We sell building kits and motion parts from a catalogue to schools, labs and small workshops. They ask for a ready-built belt driven linear actuator to move cameras, sensors and light heads, or to be one axis of a plotter.

1. Volume: 300 a year.
2. Travel: at least 330 mm. Strokes up to 1.2 m will follow, and only pieces cut to length may change for them.
3. Payload: 1.1 kg on a level axis, half of that on an upright one.
4. Drive: 11 N of thrust at 333 mm/s, and 22 N at peak.
5. Stiffness: held only at its two ends, the longest version sags no more than 0.04 mm under the payload.
6. Size without load and lead: at most 650 mm long, 85 mm wide and 105 mm high. Mass at most 1.4 kg, since it is often carried by another axis.
7. Tool mounting: five M5 threads, one in the middle and four in a cross 10 mm from it. Nothing on the carriage stands above that face.
8. Frame mounting: M5 screws and nuts of 20-series slotted frames, at any place along the length.
9. Electrical: customers own 24 V two-phase stepper drivers of 2 A a phase. The motor has a NEMA 17 face, so that they can swap it.
10. Safety: pupils' fingers must not reach the pulleys at either end.
11. Care: dusty rooms, no greasing. A school technician can change the belt with hand tools.
12. Cost: no more than 90 dollars to make, all parts and labour included.

# The design

**What the axis has to carry**

The payload weighs 1.1 × 9.81 = 10.8 N. With about 80 g of carriage, 11 N of thrust speeds it up at 11 / 1.18 = 9.3 m/s², less friction. Upright, half the payload and the carriage weigh 0.63 × 9.81 = 6.2 N, which leaves 4.8 N for speeding up. The loads are small, so stiffness, belt tension and room decide the design.

**Beam and track in one**

1. *The rail is a slotted 20 x 80 mm aluminium extrusion, standing on edge.* Its lower slots take the customers' M5 nuts anywhere along the length, and the 90 degree mouths of the top side slots serve as wheel tracks. A separate 12 mm steel guide, at about 0.65 kg/m, would bring the axis to more than 1.5 kg, over the limit, and cost more.

2. *The height comes from the longest version.* A 1.2 m stroke needs a 1330 mm rail. A solid 20 x 80 mm bar has 20 × 80³ / 12 = 853,000 mm⁴, of which the slots, cavities and cores leave about 330,000. The sag is 10.8 × 1330³ / (48 × 69,000 × 330,000) = 0.02 mm. A 60 mm section of the same pattern keeps about 148,000 mm⁴, sags 0.05 mm and fails. A 100 mm one would make the axis 112.5 mm high.

3. *The rail is 500 mm long.* Each end plate takes 40 mm and the carriage 50 mm, so 330 mm of travel needs 460 mm. A round 500 mm gives 370 mm.

**A carriage over the narrow face**

4. *Four V wheels run in the top side slots, 10 mm below the top.* A carriage on the wide face would need wheels above and below the rail, and these alone would span 107 mm. Over the narrow face the plate is only 50 mm square.

5. *The wheels are acetal, 15.2 mm across, each on two shielded 5 x 10 x 4 bearings.* They run dry. The front pair stands on plain spacers. The rear pair stands on eccentric spacers with 0.8 mm of throw, which take out the play.

6. *The plate is 6 mm of 6061.* Screw heads 1.5 mm high lie in 2 mm counterbores, so the tool face is clear. The underside passes 1.5 mm above the rail.

**Getting the belt through the rail**

7. *An open GT2 belt, 5 mm wide, is cut from the roll.* Closed belts come in fixed lengths and would dictate the strokes.

8. *The drive pulley has 30 teeth.* Its pitch diameter of 60 / π = 19.1 mm puts the upper run in the top slot and the return in the closed cavity below, with the motor centred on the side slot. Neither run needs room beside the rail.

9. *Each belt end passes over a bridge in the carriage plate, down a slot, and back on itself tooth in tooth, held by two cable ties.* A clamp below the plate has only 1.5 mm of room, and one above would foul the tool. The belt lies 0.7 mm under the tool face. A bridge carries up to 43 N. As a 10 mm beam with 2.6 mm of full-width height it sees (43 × 10 / 4) / (2.6 × 2.5² / 6) = 40 MPa, far below the yield of 6061-T6.

**Motor and belt tension**

10. *The pulley sits straight on the motor shaft.* At 60 mm a turn, 333 mm/s is 333 rpm. Rated thrust takes 11 × 9.55 = 105 N mm and the peak 210 N mm, against 430 N mm of holding torque. The motor draws 1.68 A, within the 2 A drivers.

11. *The motor body is 38 mm long.* From the carriage's front edge to the motor's back is 25 + 13 + 38 = 76 mm. A 48 mm body would make 86 mm and break the width limit.

12. *Each run is set to 21 N.* With the carriage at the motor's end, the free spans are 62 and 1003 mm, so the short one loses 1003 / 1065 = 94% of the thrust. At 22 N that is 20.7 N, and the span just stays taut, with 0.3 N in hand. At rest the shaft carries 42 N at 13 mm, or 546 N mm, against a usual rating of 28 N at 20 mm, or 560 N mm. More tension is not available on this shaft, and a belt that settles uses up those 0.3 N. Before release the shaft needs an outboard bearing, which isn't in the model yet, or a motor with a higher shaft rating.

**End plates that also tension and stop**

13. *Flat 3 mm plates lie on the rail's rear face, each on two M5 screws into one double tee nut.* Plates across the rail's ends would stand in the belt's way and could not slide. The idler plate slides outward with its nut to tension the belt, with 5 mm in hand, so it needs no long holes and no jack screw. Both plates stand above the rail and stop the carriage.

14. *The idler is smooth, 19 mm across, on two 625 bearings.* The belt rides on its tooth tips there, so the axle sits 0.9 mm lower than the motor's to keep the upper run level. Its 6 mm track keeps the belt off the 6.25 mm slot throat.

15. *Printed ASA hoods close both ends.* Their openings over the rail are under 5 mm. The idler plate reaches 39 mm past the rail's end, behind its hood's end wall, which stops 0.4 mm short of it. A plate that ended inside the hood would need 5 mm for the take-up and 0.8 mm of play, and so leave 5.8 mm open to the rear. At 300 a year a mould would load the cost target, and printing needs none.

**Making**

- Rail: stock extrusion, sawn, ends deburred for the belt, black anodised.
- Carriage plate: milled from flat bar in two set-ups, tumbled, anodised. The eccentric holes are reamed.
- End plates: laser cut flat, with no bends. The motor plate's pilot hole gets a lead-in.
- Wheels and idler: turned from acetal rod, with a bearing seat from each side.
- Covers: printed face down, so the hoods need no support inside.
- Bought: motor, drive pulley, belt, bearings, spacers, eccentrics, shims, screws, nuts, washers, ties, P-clip, and a four-core lead with plugs.

**Assembly and service**

1. Press the bearings into the wheels and idler, with a shim between each pair.
2. Build the carriage, roll it onto the rail, and turn the eccentrics until it no longer rocks.
3. Slide the slot nuts into the rail.
4. Fit motor and pulley to one plate and the idler to the other. Screw both plates on with thread locker, pushing each up so that its nut's neck lies along the slot's lip and sets it parallel.
5. Thread the belt, fold its ends and tie them.
6. Draw the idler plate out with a spring balance to 42 N and clamp it. Run the whole stroke, and set the drive pulley along its shaft so that the belt clears the slot.
7. Fit the covers. Plug in the lead and clip it to the rail's rear slot, so that a tug does not reach the plug.

To change a belt, take off the covers, slacken the idler plate's two screws, cut four ties and repeat steps 5 to 7.

**Check against the brief**

- Volume: met; no piece needs its own tooling.
- Travel: met, 370 mm against at least 330. Longer strokes change only rail and belt. At 1.2 m the short span goes about 0.5 N slack at peak thrust, so these strokes need more than 21.5 N a run, and first the stronger shaft of point 12.
- Payload and thrust: the torque needed is a quarter of holding torque at rated thrust and half at peak. Torque at 333 rpm on 24 V is to be tested. A centred payload puts 1.18 × 9.81 / 4 = 2.9 N on each wheel; one that hangs far out is to be tested.
- Sag: met, 0.02 mm against at most 0.04.
- Size: met within 650 x 85 x 105 mm, at 584.5 x 76 x 92.5 mm, or 589.5 mm long with all of the take-up used, but to be checked again once the brake and the shaft's change in point 12 are worked out.
- Mass: 1.25 kg by estimate without a brake or an outboard bearing, inside the limit of 1.4 kg; to be weighed.
- Tool mounting: met for the five M5 threads, but the heads of the cable ties, at the belt's side, lie only 0.2 mm under the tool face. Ties drawn by hand can use that up, so a clear face isn't shown; they need a flatter head or a lower place. Tool screws may reach at most 7 mm below the tool face, since the rail's top is 7.5 mm below it.
- Frame mounting, motor face and driver: met, by the lower slots, the NEMA 17 hole pattern and 1.68 A of the 2 A.
- Fingers: met at both pulleys. At the idler, the gaps between plate and cover stay under 1.5 mm at every setting of the take-up. The carriage can still pinch against an end plate. That stays open: stops that keep a finger's gap of 25 mm at each end, on a rail 10 mm longer so that 330 mm of travel are left, or a guard, have to be worked out before release.
- Upright use: missed, since an upright carriage sinks without current. Before release, it needs a brake that holds well over 6.2 × 9.55 = 59 N mm when the current fails; only 85 − 76 = 9 mm are free behind the motor, so its place, mass and price have to be worked out. The model still lacks this brake.
- Care: nothing needs grease, and the belt is changed with hand tools and a spring balance. It needs tensioning again after running in. Life in dust is to be tested, since the bearings are only shielded.
- Cost: not costed; parts, brake and labour have to be added up against the 90 dollars before release. Wheels on the rail itself, flat plates, roll belt and printed covers serve it.

Weak spots:
- Driving toward the motor, the peak can raise the shaft's pull to at most 42 + 22 = 64 N, or 832 N mm, and rated thrust to 53 N, or 689 N mm, both above its rating. This is open until the shaft is changed as in point 12; bearing life is then to be tested.
- Control is open loop, with no homing switch.
- The end plates stand 2.25 mm above the tool face, so a tool that overhangs the carriage along the travel can shorten the stroke; 20 mm of overhang at each end still leaves 330 mm.

design.py (build123d, millimetres) builds the pieces and their assembly, and ends with product, the parts list, where each made piece names the folder of its shop programs. Its other words: bodies: what moves as one, the first standing still; joins: how the copies of a body hold; joints: a tree, each at 0 in the pose drawn; flexible: thin and springy; stops: copies that meet at the end of a range; couples: gears, screws, belts and cables; cables: drawn only; order: each copy with the way it comes from, and how far; show: about six seconds of the product at work; stands: false if it is held, hung or bolted down; mounted: what a wall, door or bench holds; in_place: wound, tied or threaded where it sits; carries: the load of its use; yearly: how many are made in a year; spec: the ratings, loads, sizes and flows of such a product; drives: what moves each axis; tools: tool points with their payload. Part 1 of 2:

FILE: design.py
"""Belt driven linear actuator: 20 x 80 V-slot rail, extra small gantry, NEMA 17 stepper."""

import math

from build123d import *


# ---- Rail: 20-series V-slot section
RAIL_L = 500  # cut to order: 370 of travel; a rail of 1500 gives 1370
RAIL_W = 20
RAIL_H = 80
RAIL_R = 1.5
SLOT_PITCH = 20
SLOT_MOUTH = 9.16  # across the 90 degree V, at the face
SLOT_THROAT = 6.25
SLOT_LIP = 1.8
SLOT_INSIDE = 11
SLOT_DEPTH = 6.1
RAIL_WEB = 1.5
RAIL_BLEND = 0.4
CORE_D = 4.2  # tapping size of M5
AXIS_Z = RAIL_H - SLOT_PITCH / 2  # the top side slots: wheels, end plates and motor are centred on them

# ---- Fasteners
M5 = 5
M5_PITCH = 0.8
M5_CLOSE = 5.2  # close, since the screws locate the end plates and the idler
M3 = 3
M3_PITCH = 0.5
M3_CLEAR = 3.4
LOW_HEAD_D = 9
LOW_HEAD_H = 1.5
M5_KEY = 3
AXLE_L = 27  # a stock length of V-slot low-head screws; 2 stand out of a wheel's lock nut, 3.5 out of the idler's
SHORT_SCREW_L = 8
BUTTON_D = 9.5  # ISO 7380
BUTTON_H = 2.75
CAP_HEAD_D = 5.5  # ISO 4762
CAP_HEAD_H = 3
M3_KEY = 2.5
NUT_AF = 8  # DIN 985
NUT_H = 5
NUT_HEX_H = 3.6
SHIM_D = 8
SHIM_BORE = 5.1
SHIM_T = 1
M5_WASHER = (10, 5.3, 1)  # ISO 7089: outside, bore, thickness
M3_LOCK_WASHER = (5.6, 3.1, 1)  # DIN 7980; the motor's screws then enter 4 of its 4.5
LOCK_WASHER_SPLIT = 0.25
LEAD_IN = 0.3

# ---- Double tee nut and hammer nut for a 20-series V-slot
TEE_L = 30
HAMMER_R = 2.6
SLOT_NUT_W = 10  # under the lips
SLOT_NUT_T = 3.1
SLOT_NUT_BEVEL = 1.5
NECK_W = 5.8  # between the lips
NECK_H = 1.3  # with it the nuts have 4.4 of thread, about all that the slot's depth allows

# ---- Ball bearings: bore, outside, width, top of the inner ring, inside of the outer ring
MR105 = (5, 10, 4, 6.4, 8.8)
B625 = (5, 16, 5, 8.5, 13.4)
SHIELD_SINK = 0.25
SHIELD_GAP = 0.03
PRESS = 0.08  # of a bearing in acetal, on the diameter; the rib between the pair holds the acetal endways

# ---- Carriage
CARRIAGE_X = -17
GANTRY_S = 50
GANTRY_T = 6
GANTRY_R = 5
GANTRY_EDGE = 0.4
TOOL_PITCH = 10
BELT_SLOT_L = 10
BELT_SLOT_W = 2.5
BRIDGE_W = 2.5  # between a belt slot and the plate's edge
NOTCH_W = 7  # across each bridge, for a GT2 belt of up to 6.35
NOTCH_DEPTH = 2  # the belt's back lies 0.7 under the tool face
BRIDGE_R = 1  # under the belt
SINK_D = 10
SINK_ECC_D = 11.5
SINK_DEPTH = 2
WHEEL_X = 15
WHEEL_D = 15.2
WHEEL_W = 8.8
WHEEL_FLAT = 5.8
RIB_T = SHIM_T  # between the outer rings of a bearing pair
WHEEL_PRELOAD = 0.08  # the eccentrics take up the axles' play, and press each tyre into its V with the rest
WHEEL_Y = RAIL_W / 2 - (SLOT_MOUTH - WHEEL_FLAT) / 2 + WHEEL_D / 2 - WHEEL_PRELOAD  # both flanks lie on the V
WHEEL_STACK = 2 * MR105[2] + SHIM_T
SPACER_D = 8
SPACER_BORE = 5.1
SPACER_L = 6
ECC_AF = 10  # the stock eccentric spacer for V-slot wheels
ECC_THROW = 0.8
ECC_TURN = 30  # from mid-throw toward the rail; the axle's nut clamps it there
ECC_HOLE = 25.4 * 9 / 32  # reamed for that spacer's collar; the axle's head has a seat all round it at any throw
ECC_COLLAR_D = 7.12
ECC_EDGE = 0.1
ECC_BORE = 5.03
ECC_COLLAR_L = 2.5
ECC_NOSE_D = 8
ECC_NOSE_L = 1
ECC_Y = WHEEL_Y + ECC_THROW * math.sin(math.radians(ECC_TURN))
ECC_AXLE_X = WHEEL_X + ECC_THROW * math.cos(math.radians(ECC_TURN))
SPACER_Z = AXIS_Z + WHEEL_STACK / 2 + SHIM_T
GANTRY_Z = SPACER_Z + SPACER_L
TOOL_Z = GANTRY_Z + GANTRY_T

# ---- End plates, measured outward from the rail's end
PLATE_T = 3
PLATE_W = 39.5
PLATE_R = 4
PLATE_LAP = 40  # along the rail; the idler plate slides there to tension the belt, and its two screws clamp it
PLATE_HOLE_X = (-10, -30)
PLATE_ROW = 10
MOTOR_OUT = 22
MOTOR_PLATE_OUT = 42
IDLER_OUT = 19
PILOT_HOLE = 22.4  # round the NEMA 17 pilot
PILOT_LEAD_IN = 0.5
MOTOR_X = -RAIL_L / 2 - MOTOR_OUT
IDLER_X = RAIL_L / 2 + IDLER_OUT
PLATE_BACK = RAIL_W / 2 + PLATE_T
TRAVEL = RAIL_L - 2 * PLATE_LAP - GANTRY_S

# ---- Belt: GT2
BELT_PITCH = 2
BELT_W = 5
BELT_BACK = 0.38  # outside the pitch line
BELT_LAND = 0.254  # inside the pitch line
BELT_TOOTH = [(0.2, 0.7), (0.48, 0.47), (0.66, 0)]  # half a tooth: from its middle, below the land
BELT_TIP = BELT_LAND + BELT_TOOTH[0][1]
BELT_MESH = 1.45  # between the pitch lines of two runs that lie tooth in tooth

# ---- Drive pulley and idler, under the covers
PULLEY_TEETH = 30
PULLEY_R = PULLEY_TEETH * BELT_PITCH / (2 * math.pi)
PULLEY_GROOVE = (0.75, 1.4, 1.15, 0.5)  # depth, mouth, bottom, radius
PULLEY_FACE = 7
PULLEY_FLANGE_D = 22
PULLEY_FLANGE_T = 1
PULLEY_HUB_D = 16
PULLEY_HUB_L = 7
GRUB_L = 5
GRUB_KEY = 1.5
IDLER_D = 19
IDLER_FLANGE_D = 22
IDLER_W = 2 * B625[2] + SHIM_T
IDLER_FLANGE_T = 2  # leaves a track of 6, which keeps the belt off the slot's lips
IDLER_FLARE = 0.5
IDLER_DROP = 0.9  # keeps the upper run level
IDLER_Z = AXIS_Z - IDLER_DROP
IDLER_SPACER_L = (RAIL_W - IDLER_W) / 2

# ---- Belt ends and their ties
FOLD_Z = 82.6  # middle of the doubled belt
FOLD_START = 29.5  # from the carriage's middle
FOLD_END = 40  # five teeth lie in mesh
FOLD_FOOT = IDLER_X - TRAVEL / 2  # over the idler at the end of the stroke
FOLD_BEND = 2
FOLD_BLEND = 120  # into the level run
BRIDGE_WRAP = 0.6  # round the bridge's chamfered lower edges
RUN_Z = AXIS_Z + PULLEY_R  # pitch line of the upper run
TIE_AT = (31, 36)
TIE_W = 2.5
TIE_T = 1
TIE_HEAD = (4.5, 4.5, 3.6)

# ---- Covers
COVER_H = 45
COVER_WALL = 2.2
COVER_FACE = 3
COVER_DEPTH = 25.6
COVER_EDGE = 0.5
COVER_CORNER = 1
COVER_END_WALL = 2  # toward the rail
WINDOW_H = 28  # for both runs of the belt, however an end plate sits in its screws' play
COVER_HOLE = 5.5
TAB_H = 21
TAB_R = 1.5
MOTOR_COVER = dict(root=-1.5, end=45.5, radius=6, corner=1, tab=-13.5, screw=-6, post=MOTOR_OUT)  # outward from the rail's end
IDLER_COVER = dict(root=1.5, end=39, radius=2, corner=2, tab=-12, screw=-3.5, post=IDLER_OUT)
IDLER_PLATE_OUT = IDLER_COVER["end"]  # behind the cover's end wall; it can go 5 further out, where its tee nut is flush with the rail's end
COVER_GAP = 0.5  # lower wall to the rail's end
COVER_PLAY = 0.4  # walls toward the rail, and the idler cover's end wall, to the end plate
POST = (3, 3.5)  # a rib on the upper and on the lower wall stands on the end plate, wherever that is set
RECESS_D = 20  # for the pulley's hub and the shaft's end
RECESS_DEPTH = 2
RING_D = 33
RING_W = 0.8
RING_LAND = 0.8  # two lands tie the disc to the face in the first layers
RING_DEPTH = 0.4

# ---- Motor: NEMA 17 face; z along the shaft, the face at z = 0
MOTOR_S = 42.3
MOTOR_HOLES = 31
PILOT_D = 22
PILOT_H = 2
SHAFT_D = 5
SHAFT_L = 24
SHAFT_FLAT = 0.5
SHAFT_FLAT_L = 15
FRONT_CAP = 10
STACK_L = 16
REAR_CAP = 12
MOTOR_L = FRONT_CAP + STACK_L + REAR_CAP
CAP_CORNER = 4.2
CAP_BLEND = 1.5
CAP_EDGE = 0.5
STACK_CORNER = 7.5

# ---- The motor's inside, its socket and its lead
CAP_FLOOR = 2.5
CAP_ROOM = 38
BOSS_D = 20
CAP_EYE = 9
YOKE_AF = 37.5
POLES = 8
POLE_W = 4
POLE_TEETH = 6
POLE_ARC = 39
SHOE_R = 14.4
ROTOR_D = 26
AIR_GAP = 0.1
ROTOR_TEETH = 50
TOOTH_W = 0.7
TOOTH_H = 0.7
CUP_L = 7
CUP_GAP = 1
MAGNET_D = 22
MAGNET_T = 3
LINER_T = 0.5
RIM_H = 4.8
COIL_BUILD = 2
COIL_FROM = 15
COIL_TO = 18.2
COIL_WIRE = 0.4
WAVE_T = 0.5
TIE_SCREW_L = 30
PAN_D = 5.6
PAN_H = 2.4
BOARD_T = 1
BOARD_W = 16
BOARD_WING = 19
BOARD_FROM = 14.5
WAYS = 6  # JST PH
WAY_PITCH = 2
PIN_S = 0.5
PIN_GRIP = 0.06
SOCKET = (13.9, 7.6, 4.8)  # across, deep, high
SOCKET_FROM = 19.2
SOCKET_WALL = 0.6
SOCKET_FLOOR = 2
PLUG_L = 7
PLUG_PLAY = 0.05
PLUG_KEY = 4
LEAD_D = 4
STACK_MID = -FRONT_CAP - STACK_L / 2
STACK_BACK = -FRONT_CAP - STACK_L
FRONT_BEARING_Z = -B625[2]
REAR_BEARING_Z = -MOTOR_L + CAP_FLOOR + WAVE_T
ROTOR_L = 2 * CUP_L + CUP_GAP

# ---- P-clip that relieves the motor's plug, in a rear slot
CLIP_X = -210
CLIP_SLOT_Z = AXIS_Z - 2 * SLOT_PITCH
CLIP_W = 12
CLIP_T = 0.8
CLIP_LINER = 1.5
CLIP_RIM = 1.2
CLIP_BEND = 1.5
CLIP_ARC = 268
CLIP_SCREW = 11  # from the lead's axis
CLIP_END = 17
CLIP_AXIS = CLIP_T + CLIP_LINER + LEAD_D / 2

UP = (Align.CENTER, Align.CENTER, Align.MIN)
DOWN = (Align.CENTER, Align.CENTER, Align.MAX)


# ================================================================ made pieces
def rail_section():
    """Outline and cavities as (y, z, radius), about the section's centre."""
    half = RAIL_W / 2
    core = half - SLOT_DEPTH
    floor = core - RAIL_WEB / math.sqrt(2)
    side = [(SLOT_MOUTH / 2, 0, 0), (SLOT_THROAT / 2, (SLOT_MOUTH - SLOT_THROAT) / 2, 0), (SLOT_THROAT / 2, SLOT_LIP, 0), (SLOT_INSIDE / 2, SLOT_LIP, RAIL_BLEND),
            (SLOT_INSIDE / 2, SLOT_DEPTH - SLOT_INSIDE / 2 + floor, RAIL_BLEND), (floor, SLOT_DEPTH, RAIL_BLEND)]
    slot = [(-u, depth, r) for u, depth, r in side] + side[::-1]
    cores = rail_cores()
    outline = [(half - depth, z + u, r) for z in cores for u, depth, r in slot] + [(half, RAIL_H / 2, RAIL_R)]
    outline += [(-u, RAIL_H / 2 - depth, r) for u, depth, r in slot] + [(-half, RAIL_H / 2, RAIL_R)]
    outline += [(-y, -z, r) for y, z, r in outline]
    roof, eave = SLOT_PITCH / 2 - core, (SLOT_PITCH - SLOT_INSIDE) / 2 - SLOT_LIP
    quarter = [(half - SLOT_LIP, eave), (floor + roof - eave, eave), (floor, roof)]
    cavity = quarter + [(-y, z) for y, z in quarter[::-1]]
    cavity += [(-y, -z) for y, z in cavity]
    return outline, [[(y, z + at + SLOT_PITCH / 2, RAIL_BLEND) for y, z in cavity] for at in cores[:-1]]


def rail_cores():
    return [(k + 0.5) * SLOT_PITCH - RAIL_H / 2 for k in range(RAIL_H // SLOT_PITCH)]


def blended(corners):
    """A face through (u, v, radius) corners."""
    with BuildSketch(mode=Mode.PRIVATE) as face:
        Polygon(*[c[:2] for c in corners], align=None)
        for radius in {c[2] for c in corners} - {0}:
            fillet([v for v in face.vertices() if any(r == radius and math.hypot(v.X - a, v.Y - b) < 1e-6 for a, b, r in corners)], radius)
    return face.sketch


def make_rail():
    outline, cavities = rail_section()
    solid, hollows = blended(outline), [blended(c) for c in cavities]
    with BuildPart() as rail:
        with BuildSketch(Plane.YZ):
            add(solid)
            add(hollows, mode=Mode.SUBTRACT)
            with Locations(*[(0, z) for z in rail_cores()]):
                Circle(CORE_D / 2, mode=Mode.SUBTRACT)
        extrude(amount=RAIL_L / 2, both=True)
    return rail.part


TOOL_HOLES = [(0, 0), (TOOL_PITCH, 0), (0, TOOL_PITCH), (-TOOL_PITCH, 0), (0, -TOOL_PITCH)]
PLAIN_HOLES = [(-WHEEL_X, -WHEEL_Y), (WHEEL_X, -WHEEL_Y)]
ECC_HOLES = [(-WHEEL_X, ECC_Y), (WHEEL_X, ECC_Y)]
BELT_SLOT_X = GANTRY_S / 2 - BRIDGE_W - BELT_SLOT_W / 2


def make_gantry_plate():
    """The tool face is z = 0."""
    with BuildPart() as plate:
        with BuildSketch():
            RectangleRounded(GANTRY_S, GANTRY_S, GANTRY_R)
        extrude(amount=-GANTRY_T)
        chamfer(plate.edges().group_by(Axis.Z)[0] + plate.edges().group_by(Axis.Z)[-1], GANTRY_EDGE)
        with BuildSketch():
            with Locations((-BELT_SLOT_X, 0), (BELT_SLOT_X, 0)):
                SlotOverall(BELT_SLOT_L, BELT_SLOT_W, rotation=90)
        extrude(amount=-GANTRY_T, mode=Mode.SUBTRACT)
        for slot in plate.faces().sort_by(Axis.Z)[0].inner_wires():
            chamfer(slot.edges(), GANTRY_EDGE)
        with BuildSketch(Plane.XZ):  # the notches leave each bridge a round crown
            bridges = [way * (GANTRY_S - BRIDGE_W) / 2 for way in (-1, 1)]
            with Locations(*[(x, 0) for x in bridges]):
                Rectangle(BRIDGE_W + BELT_SLOT_W, 2 * (NOTCH_DEPTH + BRIDGE_R))
            with Locations(*[(x, -NOTCH_DEPTH - GANTRY_T / 2) for x in bridges]):
                RectangleRounded(BRIDGE_W, GANTRY_T, BRIDGE_R, mode=Mode.SUBTRACT)
        extrude(amount=NOTCH_W / 2, both=True, mode=Mode.SUBTRACT)
        with Locations(*TOOL_HOLES):
            Hole(M5 / 2)
        with Locations(*PLAIN_HOLES):
            CounterBoreHole(SPACER_BORE / 2, SINK_D / 2, SINK_DEPTH)
        with Locations(*ECC_HOLES):
            CounterBoreHole(ECC_HOLE / 2, SINK_ECC_D / 2, SINK_DEPTH)
        seats = plate.edges().filter_by(GeomType.CIRCLE).group_by(Axis.Z)[0]
        chamfer([e for e in seats if abs(e.radius - ECC_HOLE / 2) < 1e-6], LEAD_IN)
    return plate.part


PLATE_HOLES = [(x, row * PLATE_ROW) for x in PLATE_HOLE_X for row in (-1, 0, 1)]
MOTOR_BOLTS = [(x * MOTOR_HOLES / 2, y * MOTOR_HOLES / 2) for x, y in ((1, 1), (-1, 1), (-1, -1), (1, -1))]
MOTOR_PLATE_HOLES = [(x, y, M5_CLOSE) for x, y in PLATE_HOLES] + [(MOTOR_OUT + x, y, M3_CLEAR) for x, y in MOTOR_BOLTS] + [(MOTOR_OUT, 0, PILOT_HOLE)]  # NEMA 17
IDLER_PLATE_HOLES = [(x, y, M5_CLOSE) for x, y in PLATE_HOLES] + [(IDLER_OUT, -IDLER_DROP, M5_CLOSE)]


def end_plate(out, holes):
    """x runs outward from the rail's end."""
    with BuildPart() as plate:
        with BuildSketch():
            with Locations(((out - PLATE_LAP) / 2, 0)):
                RectangleRounded(out + PLATE_LAP, PLATE_W, PLATE_R)
            for x, y, d in holes:
                with Locations((x, y)):
                    Circle(d / 2, mode=Mode.SUBTRACT)
        extrude(amount=PLATE_T)
    return plate.part


def make_motor_plate():
    blank = end_plate(MOTOR_PLATE_OUT, MOTOR_PLATE_HOLES)
    with BuildPart() as plate:
        add(blank)
        chamfer(plate.edges().filter_by(GeomType.CIRCLE).group_by(Axis.Z)[-1].sort_by(SortBy.RADIUS)[-1], PILOT_LEAD_IN)
    return plate.part


def make_idler_plate():
    return end_plate(IDLER_PLATE_OUT, IDLER_PLATE_HOLES)


def cover(way, root, end, radius, corner, tab, screw, post):
    """A hood over the end plate's rim, with a window for the belt. Its face is z = 0; way * x runs outward from the rail's end, and -y is up."""
    inside, foot = end - COVER_WALL, max(root, COVER_GAP)
    room_h, room_r = COVER_H - 2 * COVER_WALL, max(radius - COVER_WALL, COVER_CORNER)
    with BuildPart() as hood:
        with BuildSketch() as face:
            Polygon(*[(way * x, way * y) for x, y in ((root, -COVER_H / 2), (end, -COVER_H / 2), (end, COVER_H / 2), (root, COVER_H / 2),
                                                      (root, TAB_H / 2), (tab, TAB_H / 2), (tab, -TAB_H / 2), (root, -TAB_H / 2))], align=None)
            for x, r in ((end, radius), (tab, TAB_R), (root, corner)):
                fillet([v for v in face.vertices() if abs(v.X - way * x) < 1e-6], r)
        extrude(amount=COVER_DEPTH)
        chamfer(hood.edges().group_by(Axis.Z)[0] + hood.edges().group_by(Axis.Z)[-1], COVER_EDGE)
        with BuildSketch(Plane.XY.offset(COVER_FACE)):  # the room for the pulley, and the window
            with Locations((way * (inside + foot + COVER_END_WALL) / 2, 0)):
                RectangleRounded(inside - foot - COVER_END_WALL, room_h, room_r)
            Rectangle(PLATE_LAP, WINDOW_H)
            with Locations((way * (COVER_GAP - PLATE_LAP) / 2, COVER_H / 2)):  # the lower walls stop short of the rail
                Rectangle(COVER_GAP + PLATE_LAP, COVER_H)
        extrude(amount=COVER_DEPTH, mode=Mode.SUBTRACT)
        with BuildSketch(Plane.XY.offset(COVER_FACE + RAIL_W - COVER_PLAY)):  # the walls toward the rail clear the end plate
            Rectangle(PLATE_LAP, room_h)
        extrude(amount=COVER_DEPTH, mode=Mode.SUBTRACT)
        with BuildSketch(Plane.XY.offset(COVER_DEPTH)):  # lead-in for the plate's rim
            with Locations((way * (inside - PLATE_LAP) / 2, 0)):
                RectangleRounded(inside + PLATE_LAP + 2 * COVER_EDGE, room_h + 2 * COVER_EDGE, room_r + COVER_EDGE)
        extrude(amount=-2 * COVER_EDGE, taper=45, mode=Mode.SUBTRACT)
        with BuildSketch(Plane.XY.offset(COVER_FACE)):  # the cover rests on these ribs and on its tab
            with Locations(*[(way * post, side * (room_h - POST[1]) / 2) for side in (-1, 1)]):
                Rectangle(*POST)
        extrude(amount=RAIL_W)
        with Locations((way * screw, 0, COVER_FACE)):
            Hole(COVER_HOLE / 2)
    return hood.part


def make_motor_cover():
    shell = cover(-1, **MOTOR_COVER)
    with BuildPart() as hood:
        add(shell)
        with Locations((-MOTOR_OUT, 0, COVER_FACE)):
            Cylinder(RECESS_D / 2, RECESS_DEPTH, align=DOWN, mode=Mode.SUBTRACT)
        with BuildSketch():
            with Locations((-MOTOR_OUT, 0)):
                Circle(RING_D / 2)
                Circle(RING_D / 2 - RING_W, mode=Mode.SUBTRACT)
                Rectangle(RING_LAND, 2 * RING_D, mode=Mode.SUBTRACT)
        extrude(amount=RING_DEPTH, mode=Mode.SUBTRACT)
    return hood.part


def make_idler_cover():
    shell = cover(1, **IDLER_COVER)
    with BuildPart() as hood:
        add(shell)
        with BuildSketch(Plane.XY.offset(COVER_FACE + RAIL_W - COVER_PLAY)):  # the end plate slides out behind the end wall
            with Locations((IDLER_COVER["end"], 0)):
                Rectangle(4 * COVER_WALL, 2 * COVER_H)
        extrude(amount=COVER_DEPTH, mode=Mode.SUBTRACT)
    return hood.part


def turned(profile):
    """A body of revolution about z through (radius, z) points."""
    with BuildPart() as body:
        with BuildSketch(Plane.XZ):
            Polygon(*profile, align=None)
        revolve(axis=Axis.Z)
    return body.part


def bearing_housing(outside, width, bearing):
    """A seat from each side, with a rib between the outer rings. outside: from the end face to the middle."""
    seat, rib = (bearing[1] - PRESS) / 2, bearing[4] / 2
    half = [(rib, RIB_T / 2), (seat, RIB_T / 2), (seat, width / 2 - LEAD_IN), (seat + LEAD_IN, width / 2), *outside]
    return turned(half + [(r, -z) for r, z in half[::-1]])


def make_v_wheel():
    flank = (WHEEL_W - WHEEL_FLAT) / 2  # 45 degrees, for the V-slot's lips
    return bearing_housing([(WHEEL_D / 2 - flank, WHEEL_W / 2), (WHEEL_D / 2, WHEEL_FLAT / 2)], WHEEL_W, MR105)


def make_idler_pulley():
    edge, inside = IDLER_W / 2, IDLER_W / 2 - IDLER_FLANGE_T
    return bearing_housing([(IDLER_FLANGE_D / 2, edge), (IDLER_FLANGE_D / 2, inside), (IDLER_D / 2, inside - IDLER_FLARE)], IDLER_W, B625)


# ================================================================ standard parts
def spacer(length):
    with BuildPart() as sleeve:
        Cylinder(SPACER_D / 2, length, align=UP)
        Cylinder(SPACER_BORE / 2, length, align=UP, mode=Mode.SUBTRACT)
        chamfer(sleeve.edges().filter_by(GeomType.CIRCLE), LEAD_IN)
    return sleeve.part


def make_wheel_spacer():
    return spacer(SPACER_L)


def make_idler_spacer():
    return spacer(IDLER_SPACER_L)


def make_eccentric_spacer():
    """The shoulder that bears on the gantry plate is z = 0."""
    with BuildPart() as eccentric:
        with BuildSketch():
            RegularPolygon(ECC_AF / 2, 6, major_radius=False)
        extrude(amount=ECC_NOSE_L - SPACER_L)
        Cylinder(ECC_NOSE_D / 2, SPACER_L, align=DOWN)
        Cylinder(ECC_COLLAR_D / 2, ECC_COLLAR_L, align=UP)
        chamfer(eccentric.edges().group_by(Axis.Z)[-1], ECC_EDGE)
        with Locations((ECC_THROW, 0, ECC_COLLAR_L)):
            Hole(ECC_BORE / 2)
    return eccentric.part


def ring(outside, bore, height):
    with BuildPart() as part:
        Cylinder(outside / 2, height, align=UP)
        Cylinder(bore / 2, height, align=UP, mode=Mode.SUBTRACT)
    return part.part


def make_inner_ring(bearing):
    return ring(bearing[3], bearing[0], bearing[2])


def make_outer_ring(bearing):
    """With its two shields."""
    _, outside, width, inner, land = bearing
    edge = SHIELD_SINK / 2
    half = [(inner / 2 + SHIELD_GAP, SHIELD_SINK), (land / 2, SHIELD_SINK), (land / 2, 0), (outside / 2 - edge, 0), (outside / 2, edge)]
    return turned(half + [(r, width - z) for r, z in half[::-1]])


def make_shim():
    return ring(SHIM_D, SHIM_BORE, SHIM_T)


def make_clip_washer():
    return ring(*M5_WASHER)


def make_lock_washer():
    blank, (outside, _, thick) = ring(*M3_LOCK_WASHER), M3_LOCK_WASHER
    with BuildPart() as washer:
        add(blank)
        with Locations((outside / 2, 0)):
            Box(outside, LOCK_WASHER_SPLIT, thick, align=UP, mode=Mode.SUBTRACT)
    return washer.part


def socket_screw(d, length, head_d, head_h, key, socket, dome=False):
    with BuildPart() as screw:
        with BuildSketch(Plane.XZ):
            with BuildLine():
                tip, rim = 0.12 * d, (0.15 if dome else 0.8) * head_h
                crown = 0.7 * key if dome else head_d / 2 - (head_h - rim)
                Polyline((crown, head_h), (0, head_h), (0, -length), (d / 2 - tip, -length), (d / 2, tip - length), (d / 2, 0), (head_d / 2, 0), (head_d / 2, rim))
                RadiusArc((head_d / 2, rim), (crown, head_h), -(head_d / 2 if dome else head_h - rim))
            make_face()
        revolve(axis=Axis.Z)
        with BuildSketch(Plane.XY.offset(head_h)):
            RegularPolygon(key / 2, 6, major_radius=False)
        extrude(amount=-socket, mode=Mode.SUBTRACT)
    return screw.part


def make_low_head_screw(length):
    return socket_screw(M5, length, LOW_HEAD_D, LOW_HEAD_H, M5_KEY, 2.5)


def make_cover_screw():
    return socket_screw(M5, SHORT_SCREW_L, BUTTON_D, BUTTON_H, M5_KEY, 2, dome=True)


def make_motor_screw():
    return socket_screw(M3, SHORT_SCREW_L, CAP_HEAD_D, CAP_HEAD_H, M3_KEY, 1.6)


def make_lock_nut():
    flat, corner = NUT_AF / 2, NUT_AF / math.sqrt(3)
    blank = turned([(M5 / 2, 0), (flat, 0), (corner, 0.35), (corner, NUT_HEX_H - 0.35), (flat - 0.1, NUT_HEX_H), (flat - 0.1, NUT_H - 0.6), (flat - 0.7, NUT_H), (M5 / 2, NUT_H)])
    with BuildPart() as nut:
        with BuildSketch():
            RegularPolygon(flat, 6, major_radius=False)
        extrude(amount=NUT_H)
        add(blank, mode=Mode.INTERSECT)
    return nut.part


def slot_nut_section():
    """z = 0 bears on the slot's lips."""
    side = [(NECK_W / 2, NECK_H), (NECK_W / 2, 0), (SLOT_NUT_W / 2, 0), (SLOT_NUT_W / 2, SLOT_NUT_BEVEL - SLOT_NUT_T), (SLOT_NUT_W / 2 - SLOT_NUT_BEVEL, -SLOT_NUT_T)]
    with BuildSketch(Plane.YZ, mode=Mode.PRIVATE) as section:
        Polygon(*side[::-1], *[(-y, z) for y, z in side], align=None)
    return section.sketch


def make_double_tee_nut():
    section = slot_nut_section()
    with BuildPart() as nut:
        extrude(section, amount=TEE_L / 2, both=True)
        with Locations((-SLOT_PITCH / 2, 0, NECK_H), (SLOT_PITCH / 2, 0, NECK_H)):
            Hole(M5 / 2)
    return nut.part


def make_hammer_nut():
    section = slot_nut_section()
    with BuildPart() as nut:
        for length, height in ((SLOT_NUT_W, -SLOT_NUT_T), (NECK_W, NECK_H)):
            with BuildSketch() as plan:
                Rectangle(NECK_W, length)
                fillet([v for v in plan.vertices() if v.X * v.Y > 0], HAMMER_R)  # it can turn one way only
            extrude(amount=height)
        extrude(section, amount=NECK_W, both=True, mode=Mode.INTERSECT)
        with Locations((0, 0, NECK_H)):
            Hole(M5 / 2)
    return nut.part


def make_clip_band():
    """It lies on z = 0; the lead runs along y above x = 0."""
    r, bend = LEAD_D / 2 + CLIP_LINER + CLIP_T / 2, CLIP_BEND + CLIP_T / 2  # to the middle of the band
    upper = 1.5 * CLIP_T
    fall = math.asin((CLIP_AXIS - upper - bend) / (r + bend))
    foot = (r + bend) * math.cos(fall)
    with BuildPart() as band:
        with BuildLine(Plane.XZ) as path:
            Line((CLIP_END, CLIP_T / 2), (0, CLIP_T / 2))
            CenterArc((0, CLIP_AXIS), r, -90, -270 - math.degrees(fall))
            CenterArc((foot, upper + bend), bend, 180 - math.degrees(fall), 90 + math.degrees(fall))
        with BuildSketch(Plane.YZ.offset(CLIP_END)):
            with Locations((0, CLIP_T / 2)):
                Rectangle(CLIP_W, CLIP_T)
        sweep(path=path.line)
        with Locations(((foot + CLIP_END) / 2, 0, upper)):  # the upper leg, screwed down on the lower
            Box(CLIP_END - foot, CLIP_W, CLIP_T)
        fillet(band.edges().filter_by(Axis.Z).group_by(Axis.X)[-1], 0.4 * CLIP_W)
        with Locations((CLIP_SCREW, 0, 2 * CLIP_T)):
            Hole(M5_WASHER[1] / 2)
    return band.part


def make_clip_liner():
    with BuildPart() as liner:
        with BuildSketch(Plane.YZ) as channel:  # it grips the band's edges
            with Locations((0, (CLIP_T + CLIP_LINER) / 2)):
                Rectangle(CLIP_W + 2 * CLIP_RIM, CLIP_T + CLIP_LINER)
            with Locations((0, CLIP_T / 2)):
                Rectangle(CLIP_W, CLIP_T, mode=Mode.SUBTRACT)
        revolve(channel.sketch, axis=Axis((0, 0, CLIP_AXIS), (0, 1, 0)), revolution_arc=CLIP_ARC)
    return liner.part


GRUB_Z = PULLEY_FACE / 2 + PULLEY_FLANGE_T + PULLEY_HUB_L / 2
GRUBS = [(90, SHAFT_D / 2 - SHAFT_FLAT), (180, SHAFT_D / 2)]  # angle and tip radius: the first bears on the flat


def make_drive_pulley():
    """The middle of the teeth is z = 0; the hub points to +z."""
    depth, mouth, bottom, radius = PULLEY_GROOVE
    groove = blended([(0.1, mouth / 2, 0), (-depth, bottom / 2, radius), (-depth, -bottom / 2, radius), (0.1, -mouth / 2, 0)])
    with BuildPart() as pulley:
        with BuildSketch():
            Circle(PULLEY_R - BELT_LAND)
            with PolarLocations(PULLEY_R - BELT_LAND, PULLEY_TEETH):
                add(groove, mode=Mode.SUBTRACT)
        extrude(amount=PULLEY_FACE / 2, both=True)
        with Locations((0, 0, PULLEY_FACE / 2), (0, 0, -PULLEY_FACE / 2 - PULLEY_FLANGE_T)):
            Cylinder(PULLEY_FLANGE_D / 2, PULLEY_FLANGE_T, align=UP)
        with Locations((0, 0, GRUB_Z)):
            Cylinder(PULLEY_HUB_D / 2, PULLEY_HUB_L)
        with Locations((0, 0, GRUB_Z + PULLEY_HUB_L / 2)):
            Hole(SHAFT_D / 2)
        chamfer([e for e in pulley.edges().filter_by(GeomType.CIRCLE) if abs(e.radius - SHAFT_D / 2) < 1e-6], LEAD_IN)
        for angle, _ in GRUBS:
            with Locations(Location((0, 0, GRUB_Z), (0, 0, angle)) * Rot(0, 90, 0)):
                Cylinder(M3 / 2, PULLEY_HUB_D, align=UP, mode=Mode.SUBTRACT)
    return pulley.part


def make_set_screw():
    with BuildPart() as screw:
        Cylinder(M3 / 2, GRUB_L, align=DOWN)
        chamfer(screw.edges().group_by(Axis.Z)[0], 0.36)
        with BuildSketch():
            RegularPolygon(GRUB_KEY / 2, 6, major_radius=False)
        extrude(amount=-1.6, mode=Mode.SUBTRACT)
    return screw.part


def make_cable_tie():
    """Drawn tight round the doubled belt, which runs along x."""
    wide, high = BELT_W, BELT_MESH + 2 * BELT_BACK
    with BuildPart() as tie:
        with Locations((0, (wide + TIE_T) / 2, (high + TIE_HEAD[2]) / 2)):
            Box(*TIE_HEAD)
            fillet(tie.edges().filter_by(Axis.Z), TIE_T)
            Box(TIE_W + 0.6, 2 * TIE_T, TIE_HEAD[2], mode=Mode.SUBTRACT)
            Box(TIE_W, TIE_T, TIE_HEAD[2])  # the tail, cut flush
        with BuildSketch(Plane.YZ):
            RectangleRounded(wide + 2 * TIE_T, high + 2 * TIE_T, TIE_T)
            Rectangle(wide, high, mode=Mode.SUBTRACT)
        extrude(amount=TIE_W / 2, both=True)
    return tie.part


# ================================================================ belt
def belt_spans(wraps):
    """The pitch line, clockwise round (x, y, radius) wraps, as (length, start, heading, radius); radius is None on a straight and negative on a back bend."""
    headings = [math.atan2(b[1] - a[1], b[0] - a[0]) - math.asin((a[2] - b[2]) / math.dist(a[:2], b[:2])) for a, b in zip(wraps, wraps[1:])]
    touch = lambda wrap, heading: (wrap[0] - wrap[2] * math.sin(heading), wrap[1] + wrap[2] * math.cos(heading))
    spans = []
    for k, heading in enumerate(headings):
        here = wraps[k]
        if k:
            sweep = (headings[k - 1] - heading) * math.copysign(1, here[2]) % math.tau
            spans.append((sweep * abs(here[2]), touch(here, headings[k - 1]), headings[k - 1], here[2]))
        spans.append((math.dist(touch(here, heading), touch(wraps[k + 1], heading)), touch(here, heading), heading, None))
    return spans


def belt_point(spans, s, h):
    """The point s along the pitch line, and h from it toward the belt's back."""
    for k, (length, (x, y), heading, radius) in enumerate(spans):
        if s <= length or k == len(spans) - 1:
            break
        s -= length
    if radius is None:
        return x + s * math.cos(heading) - h * math.sin(heading), y + s * math.sin(heading) + h * math.cos(heading)
    now = heading - s / radius
    return x + radius * math.sin(heading) - (radius + h) * math.sin(now), y - radius * math.cos(heading) + (radius + h) * math.cos(now)


def belt_back(spans):
    edges, s = [], 0
    for length, _, _, radius in spans:
        a, mid, b = (belt_point(spans, s + f * length, BELT_BACK) for f in (0, 0.5, 1))
        edges.append(Edge.make_line(a, b) if radius is None else Edge.make_three_point_arc(a, mid, b))
        s += length
    return edges


def belt_teeth(spans, teeth):
    """The toothed side, with a tooth at each of the given distances."""
    tooth = [(-u, depth) for u, depth in BELT_TOOTH[::-1]] + BELT_TOOTH
    return [belt_point(spans, s + u, -BELT_LAND - depth) for s in teeth for u, depth in tooth]


def make_belt():
    """Both runs and both wraps."""
    # The belt is one open length; its runs are drawn closed under the carriage, and its two folded ends, which rise from the upper run, move with the carriage
    drive, idler = (MOTOR_X, AXIS_Z, PULLEY_R), (IDLER_X, IDLER_Z, IDLER_D / 2 + BELT_TIP)
    spans = belt_spans([idler, drive, idler, drive])[1:]
    total, top = sum(span[0] for span in spans), spans[0][0]
    groove = top + BELT_PITCH / 2  # the drive pulley stands with a land on top
    last = groove + BELT_PITCH * ((CARRIAGE_X - MOTOR_X) // BELT_PITCH)  # under the carriage, where the belt is open
    teeth = sorted((last - n * BELT_PITCH) % total for n in range(int(total / BELT_PITCH)))
    section = Face(Wire.combine(belt_back(spans))[0], [Wire.make_polygon(belt_teeth(spans, teeth))])
    with BuildPart() as belt:
        extrude(section.translate((0, 0, -BELT_W / 2)), amount=BELT_W, dir=(0, 0, 1), clean=False)
    return belt.part


def make_belt_end():
    """It rises from the upper run, goes through the notch over the gantry plate's bridge, down the slot, and back tooth into tooth."""
    outer, inner = -GANTRY_S / 2, BRIDGE_W - GANTRY_S / 2
    top, bottom = TOOL_Z - NOTCH_DEPTH - BRIDGE_R, GANTRY_Z + BRIDGE_WRAP
    upper, lower = FOLD_Z + BELT_MESH / 2, FOLD_Z - BELT_MESH / 2
    rise = [(-FOLD_FOOT - BELT_PITCH, RUN_Z, 0), (-FOLD_FOOT, RUN_Z + FOLD_BLEND, -FOLD_BLEND), (-FOLD_END - FOLD_BEND, upper - FOLD_BEND, FOLD_BEND), (-FOLD_START, upper + FOLD_BEND, -FOLD_BEND)]
    crown = [(x, top, BELT_TIP + BRIDGE_R) for x in (outer + BRIDGE_R, inner - BRIDGE_R)]
    heel = [(x, bottom, BELT_TIP + BRIDGE_WRAP) for x in (inner - BRIDGE_WRAP, outer + BRIDGE_WRAP)]
    spans = belt_spans([*rise, *crown, *heel, (1 - FOLD_START, lower - FOLD_BEND, -FOLD_BEND), (-FOLD_END, lower, 0)])
    total = sum(span[0] for span in spans)
    meshed = sum(span[0] for span in spans[:4]) - FOLD_END - spans[4][1][0]  # on the upper layer, over the tail's tip
    pitch = (total - BELT_PITCH / 2 - meshed) / round((total - BELT_PITCH / 2 - meshed) / BELT_PITCH)
    teeth = [meshed + n * pitch for n in range(-int(meshed / pitch) + 1, round((total - BELT_PITCH / 2 - meshed) / pitch) + 1)]
    points = [belt_point(spans, 0, BELT_BACK), belt_point(spans, 0, -BELT_LAND), *belt_teeth(spans, teeth), belt_point(spans, total, -BELT_LAND), belt_point(spans, total, BELT_BACK)]
    section = Face(Wire.combine(belt_back(spans) + [Edge.make_line(a, b) for a, b in zip(points, points[1:])])[0])
    with BuildPart() as end:
        extrude(section, amount=BELT_W / 2, both=True)
        split(bisect_by=Plane.ZX.offset(RUN_Z + BELT_BACK))
    return end.part


# ================================================================ motor, a bought unit
def motor_outline(corner):
    with BuildSketch(mode=Mode.PRIVATE) as outline:
        Rectangle(MOTOR_S, MOTOR_S)
        chamfer(outline.vertices(), corner)
        fillet(outline.vertices(), CAP_BLEND)
    return outline.sketch


def octagon(across):
    return RegularPolygon(across / 2, POLES, major_radius=False, rotation=180 / POLES, mode=Mode.PRIVATE)


def make_motor_front_cap():
    outline, room = motor_outline(CAP_CORNER), octagon(CAP_ROOM)
    with BuildPart() as cap:
        extrude(outline, amount=-FRONT_CAP)
        chamfer(cap.edges().group_by(Axis.Z)[-1], CAP_EDGE)
        Cylinder(PILOT_D / 2, PILOT_H, align=UP)
        chamfer(cap.edges().group_by(Axis.Z)[-1], LEAD_IN)
        with BuildSketch(Plane.XY.offset(-CAP_FLOOR)):
            add(room)
        extrude(amount=-FRONT_CAP, mode=Mode.SUBTRACT)
        Cylinder(BOSS_D / 2, B625[2] + 1, align=DOWN)
        Cylinder(B625[1] / 2, FRONT_CAP, align=DOWN, mode=Mode.SUBTRACT)
        Cylinder(CAP_EYE / 2, PILOT_H, align=UP, mode=Mode.SUBTRACT)
        with Locations(*MOTOR_BOLTS):
            Hole(M3 / 2)
    return cap.part


def make_motor_rear_cap():
    outline, room = motor_outline(CAP_CORNER), octagon(CAP_ROOM)
    with BuildPart() as cap:
        with BuildSketch(Plane.XY.offset(-MOTOR_L)):
            add(outline)
        extrude(amount=REAR_CAP)
        chamfer(cap.edges().group_by(Axis.Z)[0], CAP_EDGE)
        with BuildSketch(Plane.XY.offset(CAP_FLOOR - MOTOR_L)):
            add(room)
        extrude(amount=REAR_CAP, mode=Mode.SUBTRACT)
        with Locations((0, 0, CAP_FLOOR - MOTOR_L)):
            Cylinder(BOSS_D / 2, WAVE_T + B625[2], align=UP)
            Cylinder(B625[1] / 2, REAR_CAP, align=UP, mode=Mode.SUBTRACT)
            Hole(CAP_EYE / 2)
        with Locations((0, -MOTOR_S / 2, STACK_BACK)):  # the notch for board and socket
            Box(BOARD_W + 0.4, MOTOR_S - BOSS_D - 2, RIM_H + BOARD_T + 1.5, align=DOWN, mode=Mode.SUBTRACT)
        with Locations(*[Location((x, y, -MOTOR_L), (180, 0, 0)) for x, y in MOTOR_BOLTS]):
            CounterBoreHole(M3_CLEAR / 2, PAN_D / 2 + 0.2, CAP_FLOOR)
    return cap.part


def make_motor_stator():
    outline, window, bore = motor_outline(STACK_CORNER), octagon(YOKE_AF), ROTOR_D / 2 + AIR_GAP
    with BuildPart() as stator:
        with BuildSketch(Plane.XY.offset(STACK_BACK)):
            Circle(SHOE_R)
            with PolarLocations(SHOE_R, POLES, start_angle=180 / POLES):
                Rectangle(SHOE_R, math.radians(360 / POLES - POLE_ARC) * bore, mode=Mode.SUBTRACT)
            add(outline - window)
            with PolarLocations((bore + MOTOR_S / 2) / 2, POLES):
                Rectangle(MOTOR_S / 2 - bore - 1, POLE_W)
            Circle(bore, mode=Mode.SUBTRACT)
            gaps = [k * 360 / POLES + (n - POLE_TEETH / 2) * 360 / ROTOR_TEETH for k in range(POLES) for n in range(1, POLE_TEETH)]
            with Locations(*[Rot(0, 0, a) * Pos(bore, 0) for a in gaps]):
                Rectangle(2 * TOOTH_H, math.tau * bore / ROTOR_TEETH - TOOTH_W, mode=Mode.SUBTRACT)
            with Locations(*MOTOR_BOLTS):
                Circle(M3_CLEAR / 2, mode=Mode.SUBTRACT)
        extrude(amount=STACK_L)
    return stator.part


def pole_planes(radius):
    return [Plane(Location((0, 0, STACK_MID), (0, 0, k * 360 / POLES)) * Location(Plane.YZ.offset(radius))) for k in range(POLES)]


def make_motor_insulator():
    rim = octagon(YOKE_AF) - octagon(2 * COIL_TO)
    with BuildPart() as insulator:
        with BuildSketch(Plane.XY.offset(-FRONT_CAP), Plane.XY.offset(STACK_BACK - RIM_H)):
            add(rim)
        extrude(amount=RIM_H)
        with BuildSketch(*pole_planes(SHOE_R)):  # a sleeve on each pole
            Rectangle(POLE_W + 2 * LINER_T, STACK_L + 2 * LINER_T)
            Rectangle(POLE_W, STACK_L, mode=Mode.SUBTRACT)
        extrude(amount=YOKE_AF / 2 - SHOE_R)
        with BuildSketch(*pole_planes(SHOE_R)):  # and a cheek that keeps the coil from the rotor
            RectangleRounded(POLE_W + 2 * (LINER_T + COIL_BUILD), STACK_L + 2 * (RIM_H - 1), COIL_BUILD)
            Rectangle(POLE_W, STACK_L, mode=Mode.SUBTRACT)
        extrude(amount=COIL_FROM - SHOE_R)
    return insulator.part


def make_motor_winding():
    with BuildPart() as winding:
        with BuildSketch(*pole_planes(COIL_FROM)):
            RectangleRounded(POLE_W + 2 * (LINER_T + COIL_BUILD), STACK_L + 2 * (LINER_T + COIL_BUILD), COIL_BUILD + LINER_T)
            Rectangle(POLE_W + 2 * LINER_T, STACK_L + 2 * LINER_T, mode=Mode.SUBTRACT)
        extrude(amount=COIL_TO - COIL_FROM)
    return winding.part


def make_motor_shaft():
    with BuildPart() as shaft:
        with Locations((0, 0, REAR_BEARING_Z - 1)):
            Cylinder(SHAFT_D / 2, SHAFT_L - REAR_BEARING_Z + 1, align=UP)
        chamfer(shaft.edges().filter_by(GeomType.CIRCLE), LEAD_IN)
        with Locations((0, SHAFT_D - SHAFT_FLAT, SHAFT_L)):
            Box(SHAFT_D, SHAFT_D, SHAFT_FLAT_L, align=DOWN, mode=Mode.SUBTRACT)
    return shaft.part


def make_motor_rotor():
    """Two toothed cups, half a tooth apart."""
    with BuildPart() as rotor:
        for way in (1, -1):
            with BuildSketch(Plane.XY.offset(STACK_MID + way * CUP_GAP / 2)):
                Circle(ROTOR_D / 2)
                with PolarLocations(ROTOR_D / 2, ROTOR_TEETH, start_angle=way * 90 / ROTOR_TEETH):
                    Rectangle(2 * TOOTH_H, math.pi * ROTOR_D / ROTOR_TEETH - TOOTH_W, mode=Mode.SUBTRACT)
                Circle(SHAFT_D / 2, mode=Mode.SUBTRACT)
            extrude(amount=way * CUP_L)
        with Locations((0, 0, STACK_MID)):
            Cylinder(MAGNET_D / 2, MAGNET_T, mode=Mode.SUBTRACT)
    return rotor.part


def make_motor_rotor_spacers():
    """From each cup to its bearing's inner ring."""
    with BuildPart() as spacers:
        for way, bearing in ((1, FRONT_BEARING_Z), (-1, REAR_BEARING_Z + B625[2])):
            cup = STACK_MID + way * ROTOR_L / 2
            with BuildSketch(Plane.XY.offset(cup)):
                Circle(SPACER_D / 2)
                Circle(SHAFT_D / 2, mode=Mode.SUBTRACT)
            extrude(amount=bearing - cup)
    return spacers.part


def make_motor_magnet():
    return ring(MAGNET_D, SHAFT_D, MAGNET_T)


def make_motor_wave_washer():
    return ring(B625[1] - 0.2, B625[4] - 1, WAVE_T)


def make_motor_tie_screws():
    with BuildPart() as screws:
        with Locations(*[(x, y, CAP_FLOOR - MOTOR_L) for x, y in MOTOR_BOLTS]):
            Cylinder(PAN_D / 2, PAN_H, align=DOWN)
        fillet(screws.edges().group_by(Axis.Z)[0], PAN_H / 2)
        with Locations(*[(x, y, CAP_FLOOR - MOTOR_L) for x, y in MOTOR_BOLTS]):
            Cylinder(M3 / 2, TIE_SCREW_L, align=UP)
        with Locations(*[(x, y, CAP_FLOOR - MOTOR_L - PAN_H) for x, y in MOTOR_BOLTS]):
            for turn in (0, 90):  # cross recess
                Box(M3, 0.7, PAN_H * 0.6, rotation=(0, 0, turn), align=UP, mode=Mode.SUBTRACT)
    return screws.part


def make_motor_board():
    edge = SOCKET_FROM + SOCKET[1]
    side = [(BOARD_W / 2, -edge), (BOARD_W / 2, -CAP_ROOM / 2 + 1), (BOARD_WING / 2, -BOARD_FROM - 2), (BOARD_WING / 2, -BOARD_FROM)]
    with BuildPart() as board:
        with BuildSketch(Plane.XY.offset(STACK_BACK - RIM_H)):
            Polygon(*side, *[(-x, y) for x, y in side[::-1]], align=None)
        extrude(amount=-BOARD_T)
    return board.part


def make_motor_socket():
    """JST PH side-entry header; its mouth points to -y."""
    wide, deep, high = SOCKET
    mouth = Plane.XZ.offset(SOCKET_FROM + deep).shift_origin((0, -SOCKET_FROM - deep, STACK_BACK - high / 2))
    with BuildPart() as socket:
        with BuildSketch(mouth):
            Rectangle(wide, high)
        extrude(amount=-deep)
        with BuildSketch(mouth):
            Rectangle(wide - 2 * SOCKET_WALL, high - 2 * SOCKET_WALL)
            with Locations((0, high / 2)):
                Rectangle(PLUG_KEY, high)  # keyway
            with GridLocations(WAY_PITCH, 0, WAYS, 1):
                Rectangle(PIN_S, PIN_S, mode=Mode.SUBTRACT)
        extrude(amount=SOCKET_FLOOR - deep, mode=Mode.SUBTRACT)
    return socket.part


def ph_plug(ways):
    """JST PH housing; its nose is z = 0, and the wires leave at z = PLUG_L."""
    wide, high = SOCKET[0] - (WAYS - ways) * WAY_PITCH, SOCKET[2]
    grip = SOCKET[1] - SOCKET_FLOOR
    with BuildPart() as plug:
        with BuildSketch():
            Rectangle(wide - 2 * (SOCKET_WALL + PLUG_PLAY), high - 2 * (SOCKET_WALL + PLUG_PLAY))
            with Locations((0, high / 4)):
                Rectangle(PLUG_KEY - 2 * PLUG_PLAY, high / 2 - 2 * PLUG_PLAY)
        extrude(amount=grip)
        chamfer(plug.edges().group_by(Axis.Z)[0], LEAD_IN)
        with BuildSketch():
            with GridLocations(WAY_PITCH, 0, ways, 1):
                Rectangle(PIN_S - PIN_GRIP, PIN_S - PIN_GRIP)
        extrude(amount=grip, mode=Mode.SUBTRACT)
        with Locations((0, 0, grip)):
            Box(wide, high, PLUG_L - grip, align=UP)
    return plug.part


def make_motor_plug():
    return ph_plug(WAYS)


def make_driver_plug():
    return ph_plug(4)

# ================================================================ places
FRONT = Rot(90, 0, 0)  # a piece's z toward -y
REAR = Rot(-90, 0, 0)
FLIP = Rot(180, 0, 0)
MOTOR_AT = Pos(MOTOR_X, PLATE_BACK, AXIS_Z) * FRONT
PULLEY_AT = Pos(MOTOR_X, 0, AXIS_Z) * FRONT
IDLER_AT = Pos(IDLER_X, 0, IDLER_Z) * FRONT
AXLES = [(CARRIAGE_X + x, y) for x, y in PLAIN_HOLES] + [(CARRIAGE_X + way * ECC_AXLE_X, WHEEL_Y) for way in (-1, 1)]
WHEEL_BEARINGS = [Pos(x, y, AXIS_Z + z) for x, y in AXLES for z in (SHIM_T / 2, -WHEEL_STACK / 2)]
IDLER_BEARINGS = [IDLER_AT * Pos(0, 0, z) for z in (SHIM_T / 2, -IDLER_W / 2)]
MOTOR_BEARINGS = [MOTOR_AT * Pos(0, 0, z) for z in (FRONT_BEARING_Z, REAR_BEARING_Z)]
COVER_SCREW_X = [way * (RAIL_L / 2 + c["screw"]) for way, c in ((-1, MOTOR_COVER), (1, IDLER_COVER))]
COVER_Y = -RAIL_W / 2 - COVER_FACE
PLUG_Y = PLATE_BACK - STACK_BACK + SOCKET[2] / 2
PLUG_Z = AXIS_Z - SOCKET_FROM - SOCKET_FLOOR
CLIP_AT = Pos(CLIP_X, RAIL_W / 2, CLIP_SLOT_Z - CLIP_SCREW) * REAR * Rot(0, 0, -90)
LEAD_GRIP = [[CLIP_X + way * CLIP_W, RAIL_W / 2 + CLIP_AXIS, CLIP_SLOT_Z - CLIP_SCREW] for way in (-1, 1)]
LEAD_END = (-140, 20, SOCKET[2] / 2)  # the lead lies behind the rail

if __name__ == "__main__":
    shim, lock_nut, axle, set_screw = make_shim(), make_lock_nut(), make_low_head_screw(AXLE_L), make_set_screw()
    wheel, wheel_spacer, eccentric, tie = make_v_wheel(), make_wheel_spacer(), make_eccentric_spacer(), make_cable_tie()
    small_inner, small_outer, inner, outer = make_inner_ring(MR105), make_outer_ring(MR105), make_inner_ring(B625), make_outer_ring(B625)
    plate_screw, motor_screw, cover_screw = make_low_head_screw(SHORT_SCREW_L), make_motor_screw(), make_cover_screw()
    tee_nut, hammer_nut, belt_end, lock_washer = make_double_tee_nut(), make_hammer_nut(), make_belt_end(), make_lock_washer()
    assembly = Compound(children=[
        Pos(0, 0, RAIL_H / 2) * make_rail(),  # Rail-1
        Pos(CARRIAGE_X, 0, TOOL_Z) * make_gantry_plate(),  # Gantry plate-1
        *[Pos(x, y, AXIS_Z) * wheel for x, y in AXLES],  # V wheel
        *[place * small_inner for place in WHEEL_BEARINGS],  # Wheel bearing inner ring
        *[place * small_outer for place in WHEEL_BEARINGS],  # Wheel bearing outer ring
        *[Pos(x, y, AXIS_Z - SHIM_T / 2) * shim for x, y in AXLES],  # Shim
        *[Pos(x, y, SPACER_Z - SHIM_T) * shim for x, y in AXLES],  # Shim
        *[Pos(x, y, SPACER_Z) * wheel_spacer for x, y in AXLES[:2]],  # Wheel spacer
        *[Pos(CARRIAGE_X + x, y, GANTRY_Z) * Rot(0, 0, turn) * eccentric for (x, y), turn in zip(ECC_HOLES, (180 + ECC_TURN, -ECC_TURN))],  # Eccentric spacer
        *[Pos(x, y, TOOL_Z - SINK_DEPTH) * axle for x, y in AXLES],  # Axle screw
        *[Pos(x, y, AXIS_Z - WHEEL_STACK / 2) * FLIP * lock_nut for x, y in AXLES],  # Lock nut
        Pos(-RAIL_L / 2, RAIL_W / 2, AXIS_Z) * FRONT * Rot(0, 180, 0) * make_motor_plate(),  # Motor plate-1
        Pos(RAIL_L / 2, PLATE_BACK, AXIS_Z) * FRONT * make_idler_plate(),  # Idler plate-1
        *[Pos(way * (RAIL_L / 2 + sum(PLATE_HOLE_X) / 2), RAIL_W / 2 - SLOT_LIP, AXIS_Z) * REAR * tee_nut for way in (-1, 1)],  # Double tee nut
        *[Pos(way * (RAIL_L / 2 + x), PLATE_BACK, AXIS_Z) * REAR * plate_screw for way in (-1, 1) for x in PLATE_HOLE_X],  # Plate screw
        MOTOR_AT * make_motor_front_cap(),  # Motor front cap-1
        MOTOR_AT * make_motor_stator(),  # Motor stator-1
        MOTOR_AT * make_motor_insulator(),  # Motor insulator-1
        MOTOR_AT * make_motor_winding(),  # Motor winding-1
        MOTOR_AT * make_motor_rear_cap(),  # Motor rear cap-1
        MOTOR_AT * make_motor_tie_screws(),  # Motor tie screws-1
        MOTOR_AT * make_motor_board(),  # Motor board-1
        MOTOR_AT * make_motor_socket(),  # Motor socket-1
        MOTOR_AT * Pos(0, 0, CAP_FLOOR - MOTOR_L) * make_motor_wave_washer(),  # Motor wave washer-1
        *[place * outer for place in MOTOR_BEARINGS],  # Motor bearing outer ring
        *[place * inner for place in MOTOR_BEARINGS],  # Motor bearing inner ring
        MOTOR_AT * make_motor_shaft(),  # Motor shaft-1
        MOTOR_AT * make_motor_rotor(),  # Motor rotor-1
        MOTOR_AT * make_motor_rotor_spacers(),  # Motor rotor spacers-1
        MOTOR_AT * Pos(0, 0, STACK_MID - MAGNET_T / 2) * make_motor_magnet(),  # Motor magnet-1
        *[MOTOR_AT * Pos(x, y, PLATE_T) * lock_washer for x, y in MOTOR_BOLTS],  # Lock washer
        *[MOTOR_AT * Pos(x, y, PLATE_T + M3_LOCK_WASHER[2]) * motor_screw for x, y in MOTOR_BOLTS],  # Motor screw
        PULLEY_AT * make_drive_pulley(),  # Drive pulley-1
        *[PULLEY_AT * Rot(0, 0, angle) * Pos(tip + GRUB_L, 0, GRUB_Z) * Rot(0, 90, 0) * set_screw for angle, tip in GRUBS],  # Set screw
        IDLER_AT * make_idler_pulley(),  # Idler pulley-1
        *[place * inner for place in IDLER_BEARINGS],  # Idler bearing inner ring
        *[place * outer for place in IDLER_BEARINGS],  # Idler bearing outer ring
        IDLER_AT * Pos(0, 0, -SHIM_T / 2) * shim,  # Shim-9
        IDLER_AT * Pos(0, 0, -RAIL_W / 2) * make_idler_spacer(),  # Idler spacer-1
        IDLER_AT * Pos(0, 0, IDLER_W / 2) * axle,  # Axle screw-5
        IDLER_AT * Pos(0, 0, -PLATE_BACK) * FLIP * lock_nut,  # Lock nut-5
        FRONT * make_belt(),  # Belt-1
        *[Pos(CARRIAGE_X, 0, 0) * Rot(0, 0, turn) * FRONT * belt_end for turn in (0, 180)],  # Belt end
        *[Pos(CARRIAGE_X + way * x, 0, FOLD_Z) * tie for way in (-1, 1) for x in TIE_AT],  # Cable tie
        Pos(-RAIL_L / 2, COVER_Y, AXIS_Z) * REAR * make_motor_cover(),  # Motor cover-1
        Pos(RAIL_L / 2, COVER_Y, AXIS_Z) * REAR * make_idler_cover(),  # Idler cover-1
        *[Pos(x, SLOT_LIP - RAIL_W / 2, AXIS_Z) * FRONT * hammer_nut for x in COVER_SCREW_X],  # Hammer nut
        *[Pos(x, COVER_Y, AXIS_Z) * FRONT * cover_screw for x in COVER_SCREW_X],  # Cover screw
        CLIP_AT * make_clip_band(),  # Clip band-1
        CLIP_AT * make_clip_liner(),  # Clip liner-1
        CLIP_AT * Pos(CLIP_SCREW, 0, 2 * CLIP_T) * make_clip_washer(),  # Clip washer-1
        CLIP_AT * Pos(CLIP_SCREW, 0, 2 * CLIP_T + M5_WASHER[2]) * plate_screw,  # Plate screw-5
        Pos(CLIP_X, RAIL_W / 2 - SLOT_LIP, CLIP_SLOT_Z) * REAR * hammer_nut,  # Hammer nut-3
        Pos(MOTOR_X, PLUG_Y, PLUG_Z) * FLIP * make_motor_plug(),  # Motor plug-1
        Pos(*LEAD_END) * Rot(90, -90, 0) * Pos(0, 0, -PLUG_L) * make_driver_plug(),  # Driver plug-1
    ])


# ================================================================ product
def thread(male, d, pitch, start, end):
    return {"male": male, "d": d, "pitch": pitch, "from": list(start), "to": list(end)}


def copies(piece, *numbers):
    return [f"{piece}-{n}" for n in numbers]


def motor_part(material, finish, grams, **more):
    return {"bought": "NEMA 17 stepper motor, 42 x 38, D shaft 5, 1.8 deg, 24 V drive, 1.68 A, 0.43 N m", "material": material, "finish": finish, "grams": grams, **more}


def low_head(length, grams):
    return {"bought": f"low head socket screw M5 x {length}", "material": "steel", "finish": "blackened steel", "grams": grams, "threads": [thread(True, M5, M5_PITCH, (0, 0, 0), (0, 0, -length))]}


def round_spacer(length, grams):
    return {"bought": f"aluminium round spacer M5 x {length:g}, plain, outside {SPACER_D}", "material": "aluminium", "finish": BLACK, "grams": grams}


def pressed_pair(name, housing, bearing, first, shim, axis):
    """A bearing from one side, the shim and a second bearing from the other."""
    back = [-v for v in axis]
    rings = lambda n: [f"{bearing} inner ring-{n}", f"{bearing} outer ring-{n}"]
    return {"group": name, "steps": [{"put": [housing]}, {"put": rings(first + 1), "from": back, "travel": 15}, {"put": [shim], "from": axis, "travel": 15}, {"put": rings(first), "from": axis, "travel": 15}]}


def coil_end(way, pole):
    """The wire from a coil to its pad on the motor's board."""
    angle, r = math.tau * pole / POLES, (COIL_FROM + COIL_TO) / 2
    coil = (r * math.cos(angle), r * math.sin(angle), STACK_BACK - LINER_T - COIL_BUILD)
    pad = ((way - (WAYS - 1) / 2) * WAY_PITCH, -BOARD_FROM, STACK_BACK - RIM_H - BOARD_T / 2)
    rise = (coil[0], coil[1], STACK_BACK - RIM_H + COIL_WIRE)
    over = (0.8 * coil[0], 0.8 * coil[1], pad[2])
    under_board = coil[1] < -BOARD_FROM
    points = (coil, (pad[0], coil[1], STACK_BACK - RIM_H)) if under_board else (coil, rise, over, pad)
    return {"d": COIL_WIRE, "finish": "copper", "through": [["frame", list((MOTOR_AT * Pos(point)).position)] for point in points]}


BLACK = "#1b1b1b black anodised aluminium"
ORANGE = "#e8560e plastic"
BELT = "timing belt round-tooth 2 mm, 5 wide, open, 1200 long"
CLIP = "P-clip 4 mm, band 12 wide, rubber-lined steel, M5"
RUBBER = {"material": "rubber", "finish": "black rubber", "flexible": True}
WHEELS = range(1, 5)
